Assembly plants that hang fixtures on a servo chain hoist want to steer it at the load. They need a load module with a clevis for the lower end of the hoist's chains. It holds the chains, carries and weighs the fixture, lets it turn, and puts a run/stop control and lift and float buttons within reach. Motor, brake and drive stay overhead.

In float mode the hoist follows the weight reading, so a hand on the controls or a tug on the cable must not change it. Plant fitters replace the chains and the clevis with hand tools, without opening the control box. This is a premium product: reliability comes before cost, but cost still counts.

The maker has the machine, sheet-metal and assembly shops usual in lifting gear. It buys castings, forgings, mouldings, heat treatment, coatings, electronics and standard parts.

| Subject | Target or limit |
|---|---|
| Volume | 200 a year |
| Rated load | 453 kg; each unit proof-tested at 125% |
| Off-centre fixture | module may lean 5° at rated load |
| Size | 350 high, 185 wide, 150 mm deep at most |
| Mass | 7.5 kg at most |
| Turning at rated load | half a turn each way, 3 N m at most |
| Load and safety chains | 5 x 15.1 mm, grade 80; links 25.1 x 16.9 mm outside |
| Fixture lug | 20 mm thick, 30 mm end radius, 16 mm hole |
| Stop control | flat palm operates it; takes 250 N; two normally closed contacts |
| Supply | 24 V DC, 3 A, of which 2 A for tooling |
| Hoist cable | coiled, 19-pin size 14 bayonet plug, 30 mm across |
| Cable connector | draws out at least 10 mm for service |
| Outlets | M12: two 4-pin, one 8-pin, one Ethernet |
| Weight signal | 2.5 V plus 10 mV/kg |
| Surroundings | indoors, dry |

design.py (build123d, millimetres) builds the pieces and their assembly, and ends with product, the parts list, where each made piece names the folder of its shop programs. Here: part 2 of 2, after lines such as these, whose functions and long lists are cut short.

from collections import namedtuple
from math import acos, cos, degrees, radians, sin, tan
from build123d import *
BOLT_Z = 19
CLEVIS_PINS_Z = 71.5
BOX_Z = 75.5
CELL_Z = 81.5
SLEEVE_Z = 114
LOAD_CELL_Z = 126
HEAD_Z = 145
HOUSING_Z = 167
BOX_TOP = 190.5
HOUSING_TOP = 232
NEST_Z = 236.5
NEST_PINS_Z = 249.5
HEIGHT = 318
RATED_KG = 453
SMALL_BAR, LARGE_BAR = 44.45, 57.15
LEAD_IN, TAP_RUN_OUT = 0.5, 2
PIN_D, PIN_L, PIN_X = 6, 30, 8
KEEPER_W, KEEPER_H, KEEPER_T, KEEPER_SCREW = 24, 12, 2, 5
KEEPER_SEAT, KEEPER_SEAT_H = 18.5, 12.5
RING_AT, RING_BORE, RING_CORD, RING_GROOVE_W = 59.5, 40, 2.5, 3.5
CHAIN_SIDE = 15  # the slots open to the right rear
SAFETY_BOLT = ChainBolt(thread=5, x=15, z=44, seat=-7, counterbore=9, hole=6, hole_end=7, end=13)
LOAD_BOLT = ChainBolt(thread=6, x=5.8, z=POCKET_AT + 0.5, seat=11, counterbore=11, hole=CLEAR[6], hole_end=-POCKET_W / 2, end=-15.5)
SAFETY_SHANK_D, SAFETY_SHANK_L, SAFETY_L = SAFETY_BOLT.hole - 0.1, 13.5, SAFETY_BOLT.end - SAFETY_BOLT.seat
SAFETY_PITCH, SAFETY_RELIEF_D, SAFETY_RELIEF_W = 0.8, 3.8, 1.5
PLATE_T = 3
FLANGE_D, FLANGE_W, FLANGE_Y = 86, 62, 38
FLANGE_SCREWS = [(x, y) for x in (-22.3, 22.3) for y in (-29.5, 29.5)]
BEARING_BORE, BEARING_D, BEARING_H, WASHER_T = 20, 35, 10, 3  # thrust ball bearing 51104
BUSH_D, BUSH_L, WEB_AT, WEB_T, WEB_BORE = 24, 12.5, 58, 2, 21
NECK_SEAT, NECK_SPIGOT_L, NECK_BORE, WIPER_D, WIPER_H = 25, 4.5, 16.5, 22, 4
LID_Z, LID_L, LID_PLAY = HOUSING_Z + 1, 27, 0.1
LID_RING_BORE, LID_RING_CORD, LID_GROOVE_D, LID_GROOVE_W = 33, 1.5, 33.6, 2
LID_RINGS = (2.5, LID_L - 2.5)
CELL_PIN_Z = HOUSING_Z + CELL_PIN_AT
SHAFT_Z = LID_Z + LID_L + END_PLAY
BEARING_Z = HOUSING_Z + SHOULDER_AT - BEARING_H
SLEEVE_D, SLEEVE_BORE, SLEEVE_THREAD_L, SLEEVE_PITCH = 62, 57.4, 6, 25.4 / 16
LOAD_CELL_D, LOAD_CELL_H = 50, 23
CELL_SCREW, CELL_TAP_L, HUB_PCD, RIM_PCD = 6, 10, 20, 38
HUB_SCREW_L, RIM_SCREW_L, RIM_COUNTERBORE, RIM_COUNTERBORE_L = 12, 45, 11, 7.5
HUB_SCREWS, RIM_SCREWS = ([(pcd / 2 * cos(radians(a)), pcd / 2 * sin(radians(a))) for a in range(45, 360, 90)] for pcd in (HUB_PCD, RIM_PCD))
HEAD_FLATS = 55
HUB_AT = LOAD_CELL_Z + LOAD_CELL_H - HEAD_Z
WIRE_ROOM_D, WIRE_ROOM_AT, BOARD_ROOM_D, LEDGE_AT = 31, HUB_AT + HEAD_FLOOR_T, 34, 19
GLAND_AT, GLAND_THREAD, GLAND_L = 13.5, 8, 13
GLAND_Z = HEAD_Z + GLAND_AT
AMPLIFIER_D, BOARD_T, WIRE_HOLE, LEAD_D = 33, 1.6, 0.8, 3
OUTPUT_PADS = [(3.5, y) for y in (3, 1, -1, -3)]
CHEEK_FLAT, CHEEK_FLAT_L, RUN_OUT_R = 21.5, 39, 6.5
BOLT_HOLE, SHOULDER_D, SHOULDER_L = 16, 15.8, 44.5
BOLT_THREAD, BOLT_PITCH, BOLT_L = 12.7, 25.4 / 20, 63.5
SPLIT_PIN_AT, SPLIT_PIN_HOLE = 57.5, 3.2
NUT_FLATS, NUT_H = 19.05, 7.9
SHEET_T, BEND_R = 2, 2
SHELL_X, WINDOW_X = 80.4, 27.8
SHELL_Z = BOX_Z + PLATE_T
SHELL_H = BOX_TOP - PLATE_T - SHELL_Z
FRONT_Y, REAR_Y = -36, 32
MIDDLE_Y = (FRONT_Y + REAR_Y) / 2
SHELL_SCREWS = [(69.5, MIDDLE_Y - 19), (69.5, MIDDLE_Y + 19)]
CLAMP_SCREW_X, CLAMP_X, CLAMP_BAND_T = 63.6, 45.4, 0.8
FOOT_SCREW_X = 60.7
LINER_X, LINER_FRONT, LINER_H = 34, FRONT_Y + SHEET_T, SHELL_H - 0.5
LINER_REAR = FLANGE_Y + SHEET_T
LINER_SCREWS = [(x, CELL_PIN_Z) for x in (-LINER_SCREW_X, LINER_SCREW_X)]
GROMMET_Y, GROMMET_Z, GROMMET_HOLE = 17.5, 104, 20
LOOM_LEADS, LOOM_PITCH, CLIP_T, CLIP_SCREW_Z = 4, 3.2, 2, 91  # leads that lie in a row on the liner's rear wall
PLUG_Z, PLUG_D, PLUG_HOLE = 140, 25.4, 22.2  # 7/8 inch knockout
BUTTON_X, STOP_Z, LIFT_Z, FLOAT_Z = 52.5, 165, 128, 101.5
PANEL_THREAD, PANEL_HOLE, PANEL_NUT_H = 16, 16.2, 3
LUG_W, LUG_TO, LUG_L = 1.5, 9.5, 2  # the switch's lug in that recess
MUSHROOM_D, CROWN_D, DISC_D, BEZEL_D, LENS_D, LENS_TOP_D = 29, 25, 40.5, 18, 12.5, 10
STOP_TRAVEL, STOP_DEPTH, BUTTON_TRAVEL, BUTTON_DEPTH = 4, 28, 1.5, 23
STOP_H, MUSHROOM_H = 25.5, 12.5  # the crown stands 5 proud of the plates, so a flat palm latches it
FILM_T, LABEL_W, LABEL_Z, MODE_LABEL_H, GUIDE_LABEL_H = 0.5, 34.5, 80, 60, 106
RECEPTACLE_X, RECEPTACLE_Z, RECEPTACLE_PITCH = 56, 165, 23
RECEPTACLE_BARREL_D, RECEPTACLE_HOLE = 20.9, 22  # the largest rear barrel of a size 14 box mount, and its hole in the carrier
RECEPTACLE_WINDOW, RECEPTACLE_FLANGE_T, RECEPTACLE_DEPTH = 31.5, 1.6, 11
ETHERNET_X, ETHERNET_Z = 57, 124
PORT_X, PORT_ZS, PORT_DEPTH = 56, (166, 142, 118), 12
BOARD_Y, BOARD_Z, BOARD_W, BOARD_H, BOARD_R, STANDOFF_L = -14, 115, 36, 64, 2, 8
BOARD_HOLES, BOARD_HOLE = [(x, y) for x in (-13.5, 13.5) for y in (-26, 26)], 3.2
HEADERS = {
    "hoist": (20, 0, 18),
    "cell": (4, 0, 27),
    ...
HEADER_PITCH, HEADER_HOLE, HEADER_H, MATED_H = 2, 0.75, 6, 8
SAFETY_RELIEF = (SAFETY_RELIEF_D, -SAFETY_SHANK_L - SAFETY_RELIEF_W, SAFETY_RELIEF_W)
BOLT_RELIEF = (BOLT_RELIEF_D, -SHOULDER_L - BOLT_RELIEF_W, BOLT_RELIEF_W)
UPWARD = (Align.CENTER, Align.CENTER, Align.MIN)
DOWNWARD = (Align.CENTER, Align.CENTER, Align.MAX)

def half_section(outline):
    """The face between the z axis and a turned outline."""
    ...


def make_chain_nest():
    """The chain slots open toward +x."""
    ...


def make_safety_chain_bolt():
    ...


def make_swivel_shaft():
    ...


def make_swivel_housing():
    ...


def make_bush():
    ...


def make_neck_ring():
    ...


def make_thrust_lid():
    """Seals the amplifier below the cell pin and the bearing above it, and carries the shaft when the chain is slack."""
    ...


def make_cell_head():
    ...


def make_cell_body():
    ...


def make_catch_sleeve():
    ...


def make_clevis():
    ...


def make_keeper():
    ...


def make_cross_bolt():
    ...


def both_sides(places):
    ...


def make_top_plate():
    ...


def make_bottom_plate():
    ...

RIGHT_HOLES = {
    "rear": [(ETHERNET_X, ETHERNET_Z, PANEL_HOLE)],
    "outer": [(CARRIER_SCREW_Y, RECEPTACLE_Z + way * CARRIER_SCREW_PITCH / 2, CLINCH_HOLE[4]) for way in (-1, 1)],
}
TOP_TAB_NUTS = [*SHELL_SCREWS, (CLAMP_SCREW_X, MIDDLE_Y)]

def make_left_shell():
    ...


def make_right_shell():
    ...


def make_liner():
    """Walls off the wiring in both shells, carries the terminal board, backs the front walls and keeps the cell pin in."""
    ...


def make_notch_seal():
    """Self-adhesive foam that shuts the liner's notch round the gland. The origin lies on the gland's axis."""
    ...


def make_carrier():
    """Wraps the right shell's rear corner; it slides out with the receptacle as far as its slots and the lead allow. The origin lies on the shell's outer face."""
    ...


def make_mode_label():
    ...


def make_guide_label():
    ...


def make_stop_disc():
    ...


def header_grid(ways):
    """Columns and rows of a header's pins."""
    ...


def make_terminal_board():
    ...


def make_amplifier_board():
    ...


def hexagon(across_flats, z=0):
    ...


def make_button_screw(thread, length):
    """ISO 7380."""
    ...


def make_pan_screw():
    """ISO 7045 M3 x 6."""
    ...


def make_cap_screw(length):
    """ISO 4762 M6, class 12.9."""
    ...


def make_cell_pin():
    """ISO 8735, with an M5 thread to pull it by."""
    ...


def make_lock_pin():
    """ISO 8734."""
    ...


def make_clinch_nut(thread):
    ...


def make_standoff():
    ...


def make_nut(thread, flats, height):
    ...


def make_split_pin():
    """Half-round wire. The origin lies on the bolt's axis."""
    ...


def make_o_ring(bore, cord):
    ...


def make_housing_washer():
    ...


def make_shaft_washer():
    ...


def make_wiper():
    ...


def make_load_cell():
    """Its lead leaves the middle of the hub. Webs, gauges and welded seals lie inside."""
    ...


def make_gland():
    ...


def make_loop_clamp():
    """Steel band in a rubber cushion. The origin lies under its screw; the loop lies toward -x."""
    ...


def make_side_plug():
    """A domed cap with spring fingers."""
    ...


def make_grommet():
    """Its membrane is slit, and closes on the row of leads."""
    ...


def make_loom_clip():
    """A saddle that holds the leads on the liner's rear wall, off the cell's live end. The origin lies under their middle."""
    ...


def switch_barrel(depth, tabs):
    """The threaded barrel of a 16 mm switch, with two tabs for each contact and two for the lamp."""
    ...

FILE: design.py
def make_stop_switch():
    with BuildPart() as switch:
        add(switch_barrel(STOP_DEPTH, 6))
        Box(LUG_W, LUG_TO, LUG_L, align=(Align.CENTER, Align.MIN, Align.MAX))
        revolve(half_section([(22, 0), (22, STOP_H - MUSHROOM_H + 1, 1)]), Axis.Z)
        with Locations((0, 0, -STOP_TRAVEL)):
            Cylinder(5.05, STOP_H, align=UPWARD, mode=Mode.SUBTRACT)
    return switch.part


def make_mushroom():
    skirt, rim = STOP_H - MUSHROOM_H, STOP_H - 2
    with BuildPart() as mushroom:
        with BuildSketch(Plane.XZ) as section:
            with BuildLine():
                Polyline((0, STOP_H), (0, 0), (5, 0), (5, skirt + 6), (11.5, skirt + 6), (11.5, skirt), (13, skirt), (MUSHROOM_D / 2, skirt + 4),
                         (MUSHROOM_D / 2, rim), (CROWN_D / 2, rim), (CROWN_D / 2, rim + 0.5))
                TangentArc((0, STOP_H), (CROWN_D / 2, rim + 0.5), tangent=(1, 0))
            make_face()
            fillet(section.vertices().sort_by_distance((MUSHROOM_D / 2, rim, 0))[0], 1.5)
        revolve(axis=Axis.Z)
    return mushroom.part


def make_mode_switch():
    with BuildPart() as switch:
        add(switch_barrel(BUTTON_DEPTH, 4))
        revolve(half_section([(BEZEL_D, 0), (BEZEL_D, 2, -1.6)]), Axis.Z)
        with Locations((0, 0, -3 - BUTTON_TRAVEL)):
            Cylinder(LENS_D / 2, 10, align=UPWARD, mode=Mode.SUBTRACT)
    return switch.part


def make_lens():
    with BuildPart() as lens:
        revolve(half_section([(LENS_D - 0.1, -3), (LENS_D - 0.1, 3, -0.8), (LENS_TOP_D, 3), (LENS_TOP_D, 3.8, -0.5)]), Axis.Z)
    return lens.part


def make_m12_socket(ways, key_angle):
    """Front-mounted female socket; the key's angle is its coding."""
    with BuildPart() as socket:
        revolve(half_section([(10, -PORT_DEPTH, 1), (10, -8), (PANEL_THREAD, -8, LEAD_IN), (PANEL_THREAD, 0), (15, 0), (15, 13, LEAD_IN)]), Axis.Z)
        extrude(hexagon(18), 3)
        with BuildSketch(Plane.XY.offset(13)):
            Circle(12 / 2)
            Circle(8.1 / 2, mode=Mode.SUBTRACT)
            with PolarLocations(2.5, min(ways, 7), key_angle + 180 / min(ways, 7)):
                Circle(0.5)
            if ways == 8:
                Circle(0.5)
            with PolarLocations(4, 1, key_angle):
                Circle(0.7)
        extrude(amount=-8, mode=Mode.SUBTRACT)
    return socket.part


def make_receptacle():
    with BuildPart() as receptacle:
        with BuildSketch():
            RectangleRounded(28.6, 28.6, 2.8)
            with GridLocations(RECEPTACLE_PITCH, RECEPTACLE_PITCH, 2, 2):
                Circle(3.2 / 2, mode=Mode.SUBTRACT)
        extrude(amount=RECEPTACLE_FLANGE_T)
        revolve(half_section([(RECEPTACLE_BARREL_D, -RECEPTACLE_DEPTH, LEAD_IN), (RECEPTACLE_BARREL_D, 0), (22.2, 0), (22.2, 13, LEAD_IN)]), Axis.Z)
        with Locations((0, 0, 9.5)):
            with PolarLocations(11, 3, 90):
                Cylinder(1, 2.6, rotation=(0, 90, 0))
        with Locations((0, 0, 4)):
            Cylinder(18.7 / 2, 10, align=UPWARD, mode=Mode.SUBTRACT)
        with BuildSketch(Plane.XY.offset(4)):
            for radius, count, start in ((0, 1, 0), (3.3, 6, 0), (5.7, 6, 30), (6.6, 6, 0)):
                with PolarLocations(radius, count, start):
                    Circle(0.5)
        extrude(amount=6)
    return receptacle.part


def header_size(ways):
    columns, rows = header_grid(ways)
    return HEADER_PITCH * columns + 1.9, 4 + rows / 2


def make_header(ways):
    """A shroud with a key slot and a latch window."""
    length, width = header_size(ways)
    with BuildPart() as header:
        Box(length, width, HEADER_H, align=UPWARD)
        with BuildSketch(Plane.XY.offset(1.5)):
            Rectangle(length - 1, width - 1)
            with Locations((0, width / 2)):
                Rectangle(2.2, 2)
        extrude(amount=HEADER_H, mode=Mode.SUBTRACT)
        with Locations((0, -width / 2, 4)):
            Box(3.2, 2, 1.2, mode=Mode.SUBTRACT)
        with GridLocations(HEADER_PITCH, HEADER_PITCH, *header_grid(ways)):
            Box(0.5, 0.5, 3.4, align=DOWNWARD)
    return header.part


def make_plug(ways):
    length, width = header_size(ways)
    with BuildPart() as plug:
        with BuildSketch(Plane.XY.offset(1.5)):
            Rectangle(length - 1.1, width - 1.1)
            Rectangle(2, width / 2, align=(Align.CENTER, Align.MIN))
        extrude(amount=HEADER_H - 1.5)
        with Locations((0, 0, HEADER_H)):
            Box(length, width, MATED_H - HEADER_H, align=UPWARD)
        with BuildSketch(Plane.YZ):
            face = 0.55 - width / 2
            Polygon((face, 3.5), (face, 4.55), (face - 0.4, 4.55), align=None)
        extrude(amount=1.5, both=True)
    return plug.part


# ---------------------------------------------------------------- assembly

UP, DOWN, LEFT, RIGHT, FRONT, REAR = (0, 0, 1), (0, 0, -1), (-1, 0, 0), (1, 0, 0), (0, -1, 0), (0, 1, 0)


def facing(way, x, y, z):
    """A place whose z axis points that way; on a wall its y axis points up."""
    across = RIGHT if way[2] else (-way[1], way[0], 0)
    return Location(Plane((x, y, z), x_dir=across, z_dir=way))


def on_axis(z):
    return Location((0, 0, z))


def on_board(x, y, z=BOARD_T):
    return facing(RIGHT, LINER_X - SHEET_T + STANDOFF_L, BOARD_Y, BOARD_Z) * Location((x, y, z))


def on_header(name):
    return on_board(*HEADERS[name][1:])


def plug_of(name):
    return f"Plug {HEADERS[name][0]} way-1"


def copies(name, first, last=None):
    return [f"{name}-{n}" for n in range(first, (last or first) + 1)]


def put(what, way=None, travel=30):
    step = {"put": [what] if isinstance(what, str) else what}
    return step | {"from": way, "travel": travel} if way else step


def cable(d, *points, finish="black plastic"):
    return {"d": d, "finish": finish, "through": [["module", place, way] for place, way in points]}


def into_plug(name):
    return tuple((on_header(name) * on_axis(MATED_H)).position), LEFT


def behind_cell(level):
    """A lead's way from the left shell to the right one, through both grommets and the clip; level 0 is the lowest."""
    x, z = LINER_X - SHEET_T / 2, GROMMET_Z + (level - (LOOM_LEADS - 1) / 2) * LOOM_PITCH
    wall = FLANGE_Y - LEAD_D / 2
    return [((-x, GROMMET_Y, z), (0.8, 0.6, 0)), ((-6, wall, z), RIGHT), ((6, wall, z), RIGHT), ((x, GROMMET_Y, z), (0.8, -0.6, 0))]


if __name__ == "__main__":
    screw_m6, screw_m6_long, screw_m5, screw_m4 = (make_button_screw(*size) for size in ((6, 10), (6, 12), (5, 10), (4, 8)))
    clinch_m6, clinch_m4, clinch_m3 = (make_clinch_nut(thread) for thread in (6, 4, 3))
    pan_screw, standoff, lock_pin, keeper = make_pan_screw(), make_standoff(), make_lock_pin(), make_keeper()
    loop_clamp, grommet, lid_ring = make_loop_clamp(), make_grommet(), make_o_ring(LID_RING_BORE, LID_RING_CORD)
    mode_switch, lens, panel_nut, io_socket = make_mode_switch(), make_lens(), make_nut(PANEL_THREAD, 19, PANEL_NUT_H), make_m12_socket(4, 90)
    hub_screw, rim_screw = make_cap_screw(HUB_SCREW_L), make_cap_screw(RIM_SCREW_L)

    nest_place = Location((0, 0, NEST_Z), (0, 0, CHAIN_SIDE))
    bolt_place = Location((CHEEK_FLAT, 0, BOLT_Z), (0, 90, 0))
    locks = (NEST_PINS_Z, CLEVIS_PINS_Z)
    face_y = FRONT_Y - FILM_T
    carrier_y = REAR_Y + SHEET_T
    receptacle_screws = [(RECEPTACLE_X + a * RECEPTACLE_PITCH / 2, RECEPTACLE_Z + b * RECEPTACLE_PITCH / 2) for a in (-1, 1) for b in (-1, 1)]
    sockets = [*[(-PORT_X, z) for z in PORT_ZS], (ETHERNET_X, ETHERNET_Z)]
    feet = both_sides([(FOOT_SCREW_X, MIDDLE_Y)])

    assembly = Compound(children=[
        nest_place * make_chain_nest(),  # Chain nest-1
        nest_place * facing(REAR, LOAD_BOLT.x, LOAD_BOLT.seat, LOAD_BOLT.z) * make_cap_screw(25),  # Load chain bolt-1
        nest_place * facing(FRONT, SAFETY_BOLT.x, SAFETY_BOLT.seat, SAFETY_BOLT.z) * make_safety_chain_bolt(),  # Safety chain bolt-1
        on_axis(NEST_Z + RING_AT) * make_o_ring(RING_BORE, RING_CORD),  # Nest O-ring-1
        *[facing(REAR, x, -KEEPER_SEAT, z) * lock_pin for z in locks for x in (-PIN_X, PIN_X)],  # Lock pin
        *[facing(FRONT, 0, -KEEPER_SEAT, z) * keeper for z in locks],  # Keeper
        *[facing(FRONT, 0, -KEEPER_SEAT - KEEPER_T, z) * Rot(Z=30) * screw_m5 for z in locks],  # Keeper screw
        on_axis(SHAFT_Z) * make_swivel_shaft(),  # Swivel shaft-1
        on_axis(BEARING_Z) * make_shaft_washer(),  # Bearing shaft washer-1
        on_axis(BEARING_Z) * make_housing_washer(),  # Bearing housing washer-1
        on_axis(HOUSING_Z) * make_swivel_housing(),  # Swivel housing-1
        on_axis(HOUSING_Z + WEB_AT - BUSH_L) * make_bush(),  # Bush-1
        on_axis(HOUSING_TOP) * make_neck_ring(),  # Neck ring-1
        on_axis(HOUSING_TOP - NECK_SPIGOT_L) * make_wiper(),  # Wiper-1
        on_axis(LID_Z) * make_thrust_lid(),  # Thrust lid-1
        *[on_axis(LID_Z + z) * lid_ring for z in LID_RINGS],  # Lid O-ring
        facing(REAR, 0, FLANGE_Y, CELL_PIN_Z) * make_cell_pin(),  # Cell pin-1
        on_axis(HEAD_Z) * make_cell_head(),  # Cell head-1
        on_axis(HEAD_Z + LEDGE_AT) * make_amplifier_board(),  # Amplifier board-1
        facing(RIGHT, HEAD_FLATS / 2, 0, GLAND_Z) * make_gland(),  # Gland-1
        on_axis(LOAD_CELL_Z) * make_load_cell(),  # Load cell-1
        *[facing(UP, x, y, HEAD_Z + WIRE_ROOM_AT) * hub_screw for x, y in HUB_SCREWS],  # Hub screw
        *[facing(DOWN, x, y, CELL_Z + RIM_COUNTERBORE_L) * rim_screw for x, y in RIM_SCREWS],  # Rim screw
        on_axis(CELL_Z) * make_cell_body(),  # Cell body-1
        on_axis(SLEEVE_Z) * make_catch_sleeve(),  # Catch sleeve-1
        on_axis(0) * make_clevis(),  # Clevis-1
        bolt_place * make_cross_bolt(),  # Cross bolt-1
        bolt_place * on_axis(-SHOULDER_L - NUT_H) * make_nut(BOLT_THREAD, NUT_FLATS, NUT_H),  # Cross bolt nut-1
        Location((CHEEK_FLAT - SPLIT_PIN_AT, 0, BOLT_Z)) * make_split_pin(),  # Split pin-1
        on_axis(BOX_TOP - PLATE_T) * make_top_plate(),  # Top plate-1
        on_axis(BOX_Z) * make_bottom_plate(),  # Bottom plate-1
        Location((-SHELL_X, 0, SHELL_Z)) * make_left_shell(),  # Left shell-1
        Location((SHELL_X, 0, SHELL_Z)) * make_right_shell(),  # Right shell-1
        on_axis(SHELL_Z) * make_liner(),  # Liner-1
        facing(RIGHT, LINER_X, 0, GLAND_Z) * make_notch_seal(),  # Notch seal-1
        Location((SHELL_X, 0, RECEPTACLE_Z)) * make_carrier(),  # Carrier-1
        *[facing(DOWN, x, y, SHELL_Z + SHELL_H - SHEET_T) * clinch_m6 for x, y in both_sides(TOP_TAB_NUTS)],  # Clinch nut M6
        *[facing(UP, x, y, SHELL_Z + SHEET_T) * clinch_m6 for x, y in both_sides(SHELL_SCREWS)],  # Clinch nut M6
        *[facing(UP, x, y, SHELL_Z + SHEET_T) * clinch_m4 for x, y in feet],  # Clinch nut M4
        *[facing(LEFT, SHELL_X - SHEET_T, y, z) * clinch_m4 for y, z, _ in RIGHT_HOLES["outer"]],  # Clinch nut M4
        *[facing(FRONT, x, REAR_Y, z) * clinch_m3 for x, z in receptacle_screws],  # Clinch nut M3
        facing(REAR, 0, LINER_REAR, CLIP_SCREW_Z) * clinch_m3,  # Clinch nut M3-5
        *[facing(UP, x, y, BOX_TOP) * screw_m6_long for x, y in FLANGE_SCREWS],  # Screw M6x12
        *[facing(UP, side * CLAMP_SCREW_X, MIDDLE_Y, BOX_TOP + 2 * CLAMP_BAND_T) * screw_m6_long for side in (-1, 1)],  # Screw M6x12
        *[facing(way, x, y, z) * screw_m6 for way, z in ((UP, BOX_TOP), (DOWN, BOX_Z)) for x, y in both_sides(SHELL_SCREWS)],  # Screw M6x10
        *[facing(DOWN, x, y, BOX_Z) * screw_m4 for x, y in feet],  # Screw M4x8
        *[facing(RIGHT, SHELL_X + SHEET_T, y, z) * screw_m4 for y, z, _ in RIGHT_HOLES["outer"]],  # Screw M4x8
        *[facing(REAR, x, LINER_REAR, z) * screw_m4 for x, z in LINER_SCREWS],  # Screw M4x8
        *[Location((side * CLAMP_SCREW_X, MIDDLE_Y, BOX_TOP), (0, 0, turn)) * loop_clamp for side, turn in ((-1, 180), (1, 0))],  # Loop clamp
        facing(LEFT, -SHELL_X, MIDDLE_Y, PLUG_Z) * make_side_plug(),  # Side plug-1
        *[facing(RIGHT, side * (LINER_X - SHEET_T / 2), GROMMET_Y, GROMMET_Z) * grommet for side in (-1, 1)],  # Grommet
        facing(FRONT, 0, FLANGE_Y, GROMMET_Z) * make_loom_clip(),  # Loom clip-1
        facing(FRONT, -BUTTON_X, FRONT_Y, LABEL_Z) * make_mode_label(),  # Mode label-1
        facing(FRONT, BUTTON_X, FRONT_Y, LABEL_Z) * make_guide_label(),  # Guide label-1
        facing(FRONT, -BUTTON_X, FRONT_Y, STOP_Z) * make_stop_disc(),  # Stop disc-1
        facing(FRONT, -BUTTON_X, face_y, STOP_Z) * make_stop_switch(),  # Stop switch-1
        facing(FRONT, -BUTTON_X, face_y, STOP_Z) * make_mushroom(),  # Mushroom-1
        *[facing(FRONT, -BUTTON_X, face_y, z) * mode_switch for z in (LIFT_Z, FLOAT_Z)],  # Mode switch
        facing(FRONT, -BUTTON_X, face_y, LIFT_Z) * lens,  # Lift button-1
        facing(FRONT, -BUTTON_X, face_y, FLOAT_Z) * lens,  # Float button-1
        *[facing(REAR, -BUTTON_X, FRONT_Y + SHEET_T, z) * panel_nut for z in (STOP_Z, LIFT_Z, FLOAT_Z)],  # Switch nut
        *[facing(REAR, -PORT_X, REAR_Y, z) * io_socket for z in PORT_ZS[:2]],  # Tooling socket
        facing(REAR, -PORT_X, REAR_Y, PORT_ZS[2]) * make_m12_socket(8, 90),  # Handle socket-1
        facing(REAR, ETHERNET_X, REAR_Y, ETHERNET_Z) * make_m12_socket(4, 0),  # Ethernet socket-1
        *[facing(FRONT, x, REAR_Y - SHEET_T, z) * panel_nut for x, z in sockets],  # Socket nut
        facing(REAR, RECEPTACLE_X, carrier_y, RECEPTACLE_Z) * make_receptacle(),  # Receptacle-1
        *[facing(REAR, x, carrier_y + RECEPTACLE_FLANGE_T, z) * pan_screw for x, z in receptacle_screws],  # Screw M3x6
        *[on_board(x, y) * pan_screw for x, y in BOARD_HOLES],  # Screw M3x6
        facing(FRONT, 0, FLANGE_Y - CLIP_T, CLIP_SCREW_Z) * pan_screw,  # Screw M3x6-9
        *[on_board(x, y, -STANDOFF_L) * standoff for x, y in BOARD_HOLES],  # Standoff
        on_board(0, 0, 0) * make_terminal_board(),  # Terminal board-1
        on_header("cell") * make_header(4),  # Header 4 way-1
        on_header("ethernet") * make_header(5),  # Header 5 way-1
        on_header("stop") * make_header(6),  # Header 6 way-1
        on_header("mode") * make_header(7),  # Header 7 way-1
        on_header("handle") * make_header(8),  # Header 8 way-1
        on_header("tooling") * make_header(10),  # Header 10 way-1
        on_header("hoist") * make_header(20),  # Header 20 way-1
        on_header("cell") * make_plug(4),  # Plug 4 way-1
        on_header("ethernet") * make_plug(5),  # Plug 5 way-1
        on_header("stop") * make_plug(6),  # Plug 6 way-1
        on_header("mode") * make_plug(7),  # Plug 7 way-1
        on_header("handle") * make_plug(8),  # Plug 8 way-1
        on_header("tooling") * make_plug(10),  # Plug 10 way-1
        on_header("hoist") * make_plug(20),  # Plug 20 way-1
    ])

    RED, BLACK_OXIDE, ALLOY = "#b00604 paint", "blackened steel", "alloy steel 42CrMo4"
    BEARING = "thrust ball bearing 51104, 20 x 35 x 10"
    STOP = "emergency stop switch 16 mm with locating lug, twist to reset, 2 NC, LED 24 V 0.3 W"
    BUTTON = "push button switch 16 mm, momentary, 1 NO, LED 24 V 0.3 W"

    def made(folder, material, finish, **more):
        return {"folder": folder, "material": material, "finish": finish, **more}

    def bought(name, material, finish, grams, **more):
        return {"bought": name, "material": material, "finish": finish, "grams": grams, **more}

    def thread(male, d, pitch, start, end, at=(0, 0)):
        return {"male": male, "d": d, "pitch": pitch, "from": [*at, start], "to": [*at, end]}

    def m12_socket(kind):
        return bought(f"M12 panel socket, {kind}", "brass", "nickel", 22, threads=[thread(True, PANEL_THREAD, 1.5, 0, -8), thread(False, 12, 1, 13, 5)])

    headers = [f"Header {ways} way-1" for ways, _, _ in HEADERS.values()]
    plugs = [plug_of(name) for name in HEADERS]
    cell_threads = [*[thread(False, CELL_SCREW, 1, 0, CELL_TAP_L, at) for at in RIM_SCREWS],
                    *[thread(False, CELL_SCREW, 1, LOAD_CELL_H, LOAD_CELL_H - CELL_TAP_L, at) for at in HUB_SCREWS]]
    bearing = ["Bearing housing washer-1", "Bearing shaft washer-1"]
    across_nest = Vector(-sin(radians(CHAIN_SIDE)), cos(radians(CHAIN_SIDE)), 0)
    stop_tabs, button_tabs, port_tails = face_y + STOP_DEPTH, face_y + BUTTON_DEPTH, REAR_Y - PORT_DEPTH

    product = {
        "name": "Servo hoist load module with clevis",
        "yearly": 200,
        "part_of": "servo chain hoist",
        "stands": False,
        "mounted": ["Chain nest-1"],  # it hangs on the hoist's two chains and is free to sway
        "pieces": {
            "Chain nest": made("chain_nest", ALLOY, BLACK_OXIDE),
            "Safety chain bolt": made("safety_chain_bolt", ALLOY, BLACK_OXIDE, threads=[thread(True, SAFETY_BOLT.thread, SAFETY_PITCH, -SAFETY_L, SAFETY_RELIEF[1])]),
            "Swivel shaft": made("swivel_shaft", ALLOY, "nickel"),
            "Swivel housing": made("swivel_housing", ALLOY, BLACK_OXIDE),
            "Bush": made("bush", "phosphor bronze", "bronze"),
            "Neck ring": made("neck_ring", "stainless steel 303", "stainless steel"),
            "Thrust lid": made("thrust_lid", "brass C360", "brass"),
            "Cell head": made("cell_head", ALLOY, "nickel", threads=[thread(True, LARGE_BAR, SLEEVE_PITCH, 0, SLEEVE_THREAD_L + TAP_RUN_OUT)]),
            "Cell body": made("cell_body", ALLOY, "nickel"),
            "Catch sleeve": made("catch_sleeve", ALLOY, RED),
            "Clevis": made("clevis", ALLOY, BLACK_OXIDE),
            "Keeper": made("keeper", "mild steel S235", BLACK_OXIDE),
            "Cross bolt": made("cross_bolt", ALLOY, "zinc steel", threads=[thread(True, BOLT_THREAD, BOLT_PITCH, -BOLT_L, BOLT_RELIEF[1])]),
            "Top plate": made("top_plate", "structural steel S355", RED),
            "Bottom plate": made("bottom_plate", "structural steel S355", RED),
            "Left shell": made("left_shell", "mild steel S235", RED),
            "Right shell": made("right_shell", "mild steel S235", RED),
            "Liner": made("liner", "mild steel S235", "black paint"),
            "Notch seal": made("notch_seal", "foam", "black rubber"),  # closed-cell NBR
            "Carrier": made("carrier", "mild steel S235", RED),
            "Mode label": made("mode_label", "PC", "black plastic"),
            "Guide label": made("guide_label", "PC", "black plastic"),
            "Stop disc": made("stop_disc", "PC", "#d9b020 plastic"),
            "Terminal board": made("terminal_board", "FR4", "green plastic"),
            "Amplifier board": made("amplifier_board", "FR4", "green plastic"),
            "Load chain bolt": {"bought": "ISO4762 M6x25", "finish": BLACK_OXIDE},
            "Hub screw": {"bought": "ISO4762 M6x12", "finish": BLACK_OXIDE},
            "Rim screw": {"bought": "ISO4762 M6x45", "finish": BLACK_OXIDE},
            "Nest O-ring": {"bought": "ORING 40x2.5"},  # seals nothing: it holds the slack safety chain in its slot
            "Lid O-ring": {"bought": "ORING 33x1.5"},  # NBR, squeezed 20%; drawn at its free size
            "Lock pin": bought("hardened dowel pin ISO 8734 6 x 30", "bearing steel 100Cr6", "steel", 6.6),
            "Cell pin": bought("hardened dowel pin ISO 8735 8 x 70", "bearing steel 100Cr6", "steel", 26, threads=[thread(False, 5, 0.8, 0, -8)]),
            "Keeper screw": {"bought": "ISO7380 M5x10", "finish": "stainless steel"},
            "Screw M6x12": {"bought": "ISO7380 M6x12", "finish": "stainless steel"},
            "Screw M6x10": {"bought": "ISO7380 M6x10", "finish": "stainless steel"},
            "Screw M4x8": {"bought": "ISO7380 M4x8", "finish": "stainless steel"},
            "Screw M3x6": {"bought": "ISO7045 M3x6"},
            "Clinch nut M6": {"bought": "CLINCH M6"},
            "Clinch nut M4": {"bought": "CLINCH M4"},
            "Clinch nut M3": {"bought": "CLINCH M3"},
            "Standoff": {"bought": "STANDOFF M3x8"},
            "Bearing shaft washer": bought(BEARING, "bearing steel 100Cr6", "steel", 25),  # with cage and balls, which turn at half speed
            "Bearing housing washer": bought(BEARING, "bearing steel 100Cr6", "steel", 12),
            "Wiper": bought("shaft lip seal 16 x 22 x 4, NBR", "rubber NBR", "black rubber", 1.5),
            "Cross bolt nut": bought("hex jam nut 1/2-20 UNF", "steel", "zinc steel", 12, threads=[thread(False, BOLT_THREAD, BOLT_PITCH, 0, NUT_H)]),
            "Split pin": bought("split pin 1/8 x 3/4 inch", "steel", "zinc steel", 1.5, set=True),
            "Load cell": bought("pancake load cell 10 kN, 2 mV/V, 1000 ohm bridge, 17-4 PH, welded IP67, temperature compensated, 50 x 23",
                                "stainless steel", "black paint", 250, threads=cell_threads),
            "Gland": bought("cable gland M8 for 3 mm cable", "brass", "nickel", 7, threads=[thread(True, GLAND_THREAD, 1.25, 0, -6)]),
            "Loop clamp": bought("cushioned loop clamp for 11 mm cable, M6 hole", "steel", "black paint", 9),
            "Side plug": bought("snap-in hole plug 7/8 inch", "spring steel", "nickel", 4),
            "Grommet": bought("membrane grommet for a 20 mm hole in 2 mm sheet", "rubber NBR", "black rubber", 1),
            "Loom clip": bought("flat cable clamp 13 x 3, M3 hole", "PA6", "black plastic", 0.6),
            "Stop switch": bought(STOP, "PA6", "black plastic", 16, threads=[thread(True, PANEL_THREAD, 1, 0, -12)]),
            "Mushroom": bought(STOP, "PC", "#ff7468 plastic", 7),
            "Mode switch": bought(BUTTON, "stainless steel", "stainless steel", 14, threads=[thread(True, PANEL_THREAD, 1, 0, -12)]),
            "Lift button": bought(BUTTON, "PC", "#9cec90 plastic", 1),
            "Float button": bought(BUTTON, "PC", "#8cb4f4 plastic", 1),
            "Switch nut": bought("panel nut M16 x 1", "brass", "nickel", 2.5, threads=[thread(False, PANEL_THREAD, 1, 0, PANEL_NUT_H)]),
            "Socket nut": bought("panel nut M16 x 1.5", "brass", "nickel", 2.5, threads=[thread(False, PANEL_THREAD, 1.5, 0, PANEL_NUT_H)]),
            "Tooling socket": m12_socket("4 pins, A-coded, 4 A"),
            "Handle socket": m12_socket("8 pins, A-coded, 2 A"),
            "Ethernet socket": m12_socket("4 pins, D-coded"),
            "Receptacle": bought("bayonet connector MIL-DTL-26482 14-19P, box mount", "aluminium", "#77785c paint", 20),
            **{f"Header {n} way": bought(f"header JST B{n}B-PH-K, 2 A", "PA6", "white plastic", n / 20) for n in (4, 5, 6, 7, 8)},
            **{f"Header {n} way": bought(f"header JST B{n}B-PHDSS, 3 A", "PA6", "white plastic", n / 25) for n in (10, 20)},
            **{f"Plug {n} way": bought(f"plug JST PHR-{n}", "PA6", "white plastic", n / 16) for n in (4, 5, 6, 7, 8)},
            **{f"Plug {n} way": bought(f"plug JST PHDR-{n}VS", "PA6", "white plastic", n / 20) for n in (10, 20)},
        },
        "bodies": {
            "nest": ["Chain nest-1", "Load chain bolt-1", "Safety chain bolt-1", "Nest O-ring-1", "Lock pin-1", "Lock pin-2", "Keeper-1",
                     "Keeper screw-1", "Swivel shaft-1", "Bearing shaft washer-1"],
            "module": ["Swivel housing-1", "Bearing housing washer-1", "Bush-1", "Neck ring-1", "Wiper-1", "Thrust lid-1", *copies("Lid O-ring", 1, 2),
                       "Cell pin-1", "Cell head-1", "Amplifier board-1", "Gland-1", "Load cell-1", *copies("Hub screw", 1, 4), *copies("Rim screw", 1, 4),
                       "Cell body-1", "Catch sleeve-1",
                       "Clevis-1", "Lock pin-3", "Lock pin-4", "Keeper-2", "Keeper screw-2",
                       "Top plate-1", "Bottom plate-1", "Left shell-1", "Right shell-1", "Liner-1", "Notch seal-1", "Carrier-1",
                       *copies("Clinch nut M6", 1, 10), *copies("Clinch nut M4", 1, 4), *copies("Clinch nut M3", 1, 5), *copies("Standoff", 1, 4),
                       *copies("Screw M6x12", 1, 6), *copies("Screw M6x10", 1, 8), *copies("Screw M4x8", 1, 6), *copies("Screw M3x6", 1, 9),
                       *copies("Loop clamp", 1, 2), "Side plug-1", *copies("Grommet", 1, 2), "Loom clip-1", "Mode label-1", "Guide label-1", "Stop disc-1",
                       "Stop switch-1", *copies("Mode switch", 1, 2), *copies("Switch nut", 1, 3), *copies("Tooling socket", 1, 2), "Handle socket-1",
                       "Ethernet socket-1", *copies("Socket nut", 1, 4), "Receptacle-1", "Terminal board-1", *headers, *plugs],
            "cross bolt": ["Cross bolt-1", "Cross bolt nut-1", "Split pin-1"],
            "mushroom": ["Mushroom-1"],
            "lift button": ["Lift button-1"],
            "float button": ["Float button-1"],
        },
        # Chain bolts, keeper screws, the cell's screws and the enclosure's screws take medium thread locker
        # Hub and rim screws are tightened to 15 N m; the hub's face takes flange sealant, which keeps the amplifier dry
        "joins": [
            ["Bush-1", "Swivel housing-1", "press"],
            ["Neck ring-1", "Swivel housing-1", "glue"],  # retaining compound, which also seals the seat
            ["Wiper-1", "Neck ring-1", "press"],
            ["Amplifier board-1", "Cell head-1", "glue"],  # neutral silicone, which can be cut
            ["Catch sleeve-1", "Cell head-1", "glue"],  # high-strength thread locker, which keeps the lip's gap
            *[[name, "Left shell-1", "press"] for name in copies("Clinch nut M6", 1, 3) + copies("Clinch nut M6", 7, 8)],
            *[[name, "Right shell-1", "press"] for name in copies("Clinch nut M6", 4, 6) + copies("Clinch nut M6", 9, 10)],
            *[[name, "Right shell-1", "press"] for name in copies("Clinch nut M4", 3, 4)],
            *[[name, "Liner-1", "press"] for name in copies("Clinch nut M4", 1, 2) + copies("Clinch nut M3", 5) + copies("Standoff", 1, 4)],
            *[[name, "Carrier-1", "press"] for name in copies("Clinch nut M3", 1, 4)],
            ["Mode label-1", "Left shell-1", "glue"],
            ["Guide label-1", "Right shell-1", "glue"],
            ["Notch seal-1", "Liner-1", "glue"],
            ["Side plug-1", "Left shell-1", "snap"],
            *[[name, "Terminal board-1", "solder"] for name in headers],
            *[[plug, header, "snap"] for plug, header in zip(plugs, headers)],  # the plugs' friction locks
        ],

        # Swivel and bolt turn all round; in use the coil cable allows 180 degrees each way, and the fixture's lug 90.
        # The mushroom latches when pushed and springs out after a quarter turn; latch and springs are inside the switches.
        "joints": [
            {"name": "swivel", "type": "hinge", "on": "nest", "moves": "module", "at": [0, 0, BEARING_Z + BEARING_H], "axis": UP},
            {"name": "pivot", "type": "hinge", "on": "module", "moves": "cross bolt", "at": [0, 0, BOLT_Z], "axis": RIGHT},
            {"name": "stop", "type": "turn-slide", "on": "module", "moves": "mushroom", "at": [-BUTTON_X, face_y, STOP_Z], "axis": REAR,
             "range": {"slide": [0, STOP_TRAVEL], "turn": [0, 90]}},
            {"name": "lift mode", "type": "slide", "on": "module", "moves": "lift button", "at": [-BUTTON_X, face_y, LIFT_Z], "axis": REAR, "range": [0, BUTTON_TRAVEL]},
            {"name": "float mode", "type": "slide", "on": "module", "moves": "float button", "at": [-BUTTON_X, face_y, FLOAT_Z], "axis": REAR, "range": [0, BUTTON_TRAVEL]},
        ],
        "tools": [{"on": "Cross bolt-1", "at": [0, 0, BOLT_Z], "payload_kg": RATED_KG}],
        "carries": [{"on": ["Cross bolt-1"], "newtons": round(RATED_KG * 9.81)}],
        # Motor, brake, encoder and their drive belong to the hoist; all signals reach it through the 19-pin receptacle.
        # +24V:   hoist supply, 24 V 3 A, receptacle to J1 of the terminal board; 2 A of it are for tooling
        # +24VT:  tooling, 24 V 2 A, to both tooling sockets (J7). The electronic fuse U1, Q1 holds it to 2.5 A at most, cuts a short off
        #         within 7 ms and tries again, so that the other rails keep their voltage.
        # +24VC:  controls, 24 V under 60 mA, through diode D1 and the resettable fuse F2 to the amplifier (J2), the stop and the mode contacts.
        # +24VH:  fixture handle (J6), 24 V under 100 mA, through the resettable fuse F1.
        # +10V:   bridge excitation, 10 V 10 mA, from the regulator on the amplifier board.
        # Cell:   its full bridge goes by its own screened lead to the amplifier, whose output, 2.5 V plus 10 mV a kilogram, goes by J2
        #         to the hoist's differential weight input, with a return of its own. The hoist stores zero and span.
        # Stop:   two NC contacts (J4), one to +24VC and one to 0 V, feed the two channels of the hoist's safe torque off input, which
        #         cuts the drive and sets the brake when either opens. A short between the channels takes the first one down.
        # Lift and float contacts (J5) feed hoist inputs; hoist outputs light the three lamps. Ethernet passes by J3.
        "cables": [
            cable(LEAD_D, ((0, 0, HEAD_Z + HUB_AT), UP), ((0, 0, HEAD_Z + LEDGE_AT), UP)),
            cable(LEAD_D, ((OUTPUT_PADS[0][0], 0, HEAD_Z + LEDGE_AT), (0.6, 0, -0.8)), ((WIRE_ROOM_D / 2 + 0.5, 0, GLAND_Z), RIGHT),
                  ((HEAD_FLATS / 2 + GLAND_L, 0, GLAND_Z), RIGHT), ((49, 0, GLAND_Z), RIGHT), ((60, -7, 150), (0, -0.65, -0.76)), into_plug("cell")),
            # These two have slack, so that the right shell can stand 50 mm off while they are plugged
            cable(5, ((RECEPTACLE_X, carrier_y - RECEPTACLE_DEPTH, RECEPTACLE_Z), FRONT), ((67, -6, 169), (0.4, -0.9, 0.1)), ((72, -24, 151), (-0.1, 0, -1)),
                  into_plug("hoist"), finish="grey plastic"),
            cable(4, ((ETHERNET_X, port_tails, ETHERNET_Z), FRONT), ((58, 7, 136), (0.2, -0.1, 1)), ((70, -5, 149), (0.6, -0.8, -0.1)),
                  ((71, -20, 131), (-0.6, 0, -0.8)), into_plug("ethernet"), finish="#1f8a80 plastic"),
            cable(LEAD_D, ((-BUTTON_X, stop_tabs, STOP_Z), REAR), ((-51, 4, 152), DOWN), ((-48, 4, 124), (0.1, 0.1, -1)), *behind_cell(3),
                  ((49, 15, 110), RIGHT), ((60, 3, 109), (-0.1, -1, 0)), into_plug("stop")),
            cable(LEAD_D, ((-PORT_X, port_tails, PORT_ZS[1]), FRONT), ((-55, 8, 130), DOWN), *behind_cell(2),
                  ((54, 13, 105.5), RIGHT), ((69, -5, 105.5), FRONT), into_plug("tooling")),
            cable(LEAD_D, ((-PORT_X, port_tails, PORT_ZS[0]), FRONT), ((-57, 9, 154), (0, 0.1, -1)), ((-PORT_X, port_tails, PORT_ZS[1] + LEAD_D), REAR)),
            cable(LEAD_D, ((-BUTTON_X, button_tabs, FLOAT_Z), REAR), *behind_cell(1), ((50, 13, 101), RIGHT), ((60, 3, 100), FRONT), into_plug("mode")),
            cable(LEAD_D, ((-BUTTON_X, button_tabs, LIFT_Z), REAR), ((-BUTTON_X - 2, -2, 116), DOWN), ((-BUTTON_X, button_tabs, FLOAT_Z + LEAD_D), FRONT)),
            cable(LEAD_D, ((-PORT_X, port_tails, PORT_ZS[2]), FRONT), ((-54, 8, 107), (0.4, -0.1, -0.9)), *behind_cell(0),
                  ((50, 14, 94), (1, 0.1, 0)), ((63, -1, 93), FRONT), into_plug("handle")),
        ],
        "order": [
            {"group": "lid", "steps": [put("Thrust lid-1"), put("Lid O-ring-1", DOWN), put("Lid O-ring-2", UP)]},
            {"group": "cell", "steps": [
                put("Load cell-1"), put("Cell body-1", DOWN), put(copies("Rim screw", 1, 4), DOWN, 50), put("Cell head-1", UP),
                put(copies("Hub screw", 1, 4), UP, 50), put("Gland-1", RIGHT), put("Catch sleeve-1", DOWN, 95), put("Amplifier board-1", UP, 40), put("@lid", UP)]},
            {"group": "neck", "steps": [put("Neck ring-1"), put("Wiper-1", DOWN)]},
            {"group": "board", "steps": [put("Terminal board-1"), put(headers, RIGHT)]},
            {"group": "liner", "steps": [
                put("Liner-1"), put(copies("Clinch nut M4", 1, 2), UP), put("Clinch nut M3-5", REAR), put(copies("Standoff", 1, 4), LEFT, 15),
                put("Grommet-1", LEFT), put("Grommet-2", RIGHT), put("@board", RIGHT), put(copies("Screw M3x6", 5, 8), RIGHT)]},
            {"group": "left", "steps": [
                put("Left shell-1"), put(copies("Clinch nut M6", 1, 3), DOWN), put(copies("Clinch nut M6", 7, 8), UP),
                put(["Mode label-1", "Stop disc-1"], FRONT), put(["Stop switch-1", "Mushroom-1"], FRONT, 40), put("Switch nut-1", REAR),
                put(["Mode switch-1", "Lift button-1"], FRONT), put("Switch nut-2", REAR), put(["Mode switch-2", "Float button-1"], FRONT), put("Switch nut-3", REAR),
                put([*copies("Tooling socket", 1, 2), "Handle socket-1"], REAR), put(copies("Socket nut", 1, 3), FRONT, 15), put("Side plug-1", LEFT)]},
            # The left shell's four leads are laid, clamped and plugged while the bay is empty and the board lies open
            {"group": "box", "steps": [
                put("Bottom plate-1"), put("@liner", UP), put(copies("Screw M4x8", 1, 2), DOWN), put("@left", LEFT, 70), put(copies("Screw M6x10", 5, 6), DOWN),
                put("Loom clip-1", FRONT, 80), put("Screw M3x6-9", FRONT, 80), put([plug_of(name) for name in ("stop", "mode", "handle", "tooling")], RIGHT)]},
            {"group": "receptacle", "steps": [
                put("Carrier-1"), put(copies("Clinch nut M3", 1, 4), FRONT), put("Receptacle-1", REAR), put(copies("Screw M3x6", 1, 4), REAR)]},
            {"group": "right", "steps": [
                put("Right shell-1"), put(copies("Clinch nut M6", 4, 6), DOWN), put(copies("Clinch nut M6", 9, 10), UP),
                put(copies("Clinch nut M4", 3, 4), LEFT, 60), put("Guide label-1", FRONT),
                put("Ethernet socket-1", REAR), put("Socket nut-4", FRONT, 15), put("@receptacle", REAR, 60), put(copies("Screw M4x8", 3, 4), RIGHT)]},
            # The open thrust bearing, the bush and the wiper's lip are packed with lithium EP grease, NLGI 2, before the shaft goes in
            put("Swivel housing-1"), put("Bush-1", DOWN, 70), put("@neck", UP), put(bearing, DOWN, 50), put("Swivel shaft-1", DOWN, 100),
            put("@cell", DOWN, 40), put("Cell pin-1", REAR, 80),
            put("Clevis-1", DOWN), put(copies("Lock pin", 3, 4), FRONT, 45), put("Keeper-2", FRONT), put("Keeper screw-2", FRONT),
            put("Top plate-1", UP, 80), put(copies("Screw M6x12", 1, 4), UP),
            put("@box", DOWN, 200), put(copies("Screw M4x8", 5, 6), REAR), put(copies("Screw M6x10", 1, 2), UP),
            put("Notch seal-1", RIGHT), put([plug_of(name) for name in ("cell", "hoist", "ethernet")], RIGHT),
            # The plates' screws are tightened once both shells stand between them
            put("@right", RIGHT, 70), put(copies("Screw M6x10", 3, 4), UP), put(copies("Screw M6x10", 7, 8), DOWN),
            put(copies("Loop clamp", 1, 2), UP), put(copies("Screw M6x12", 5, 6), UP),
            put("Chain nest-1", UP), put(copies("Lock pin", 1, 2), FRONT, 45), put("Keeper-1", FRONT), put("Keeper screw-1", FRONT),
            # On site the two chains are laid in ahead of their bolts and the O-ring
            put("Load chain bolt-1", tuple(across_nest), 45), put("Safety chain bolt-1", tuple(-across_nest), 45), put("Nest O-ring-1", UP),
            put("Cross bolt-1", RIGHT, 70), put("Cross bolt nut-1", LEFT), put("Split pin-1", UP),
        ],
        "show": [
            {"light": True, "seconds": 0.3},
            {"move": {"lift mode": BUTTON_TRAVEL}, "seconds": 0.3},
            {"move": {"lift mode": 0, "pivot": -90}, "seconds": 0.7},
            {"move": {"float mode": BUTTON_TRAVEL}, "seconds": 0.3},
            {"move": {"float mode": 0, "swivel": 180, "pivot": 90}, "seconds": 1.4},
            {"move": {"swivel": -45, "pivot": -90}, "seconds": 1.5},
            {"move": {"swivel": 0, "pivot": 0}, "seconds": 0.7},
            {"move": {"stop.slide": STOP_TRAVEL}, "seconds": 0.3},
            {"move": {"stop.turn": 90}, "seconds": 0.3},
            {"move": {"stop.slide": 0, "stop.turn": 0}, "seconds": 0.3},
        ],
        "spec": {"size": [166, None, HEIGHT], "grams": 6870, "volts": 24,
                 "loads": [{"on": "Cross bolt-1", "newtons": round(RATED_KG * 9.81), "way": DOWN, "at": [0, 0, BOLT_Z]},
                           {"on": "Stop switch-1", "newtons": 250, "way": REAR, "at": [-BUTTON_X, face_y, STOP_Z]}]},
    }
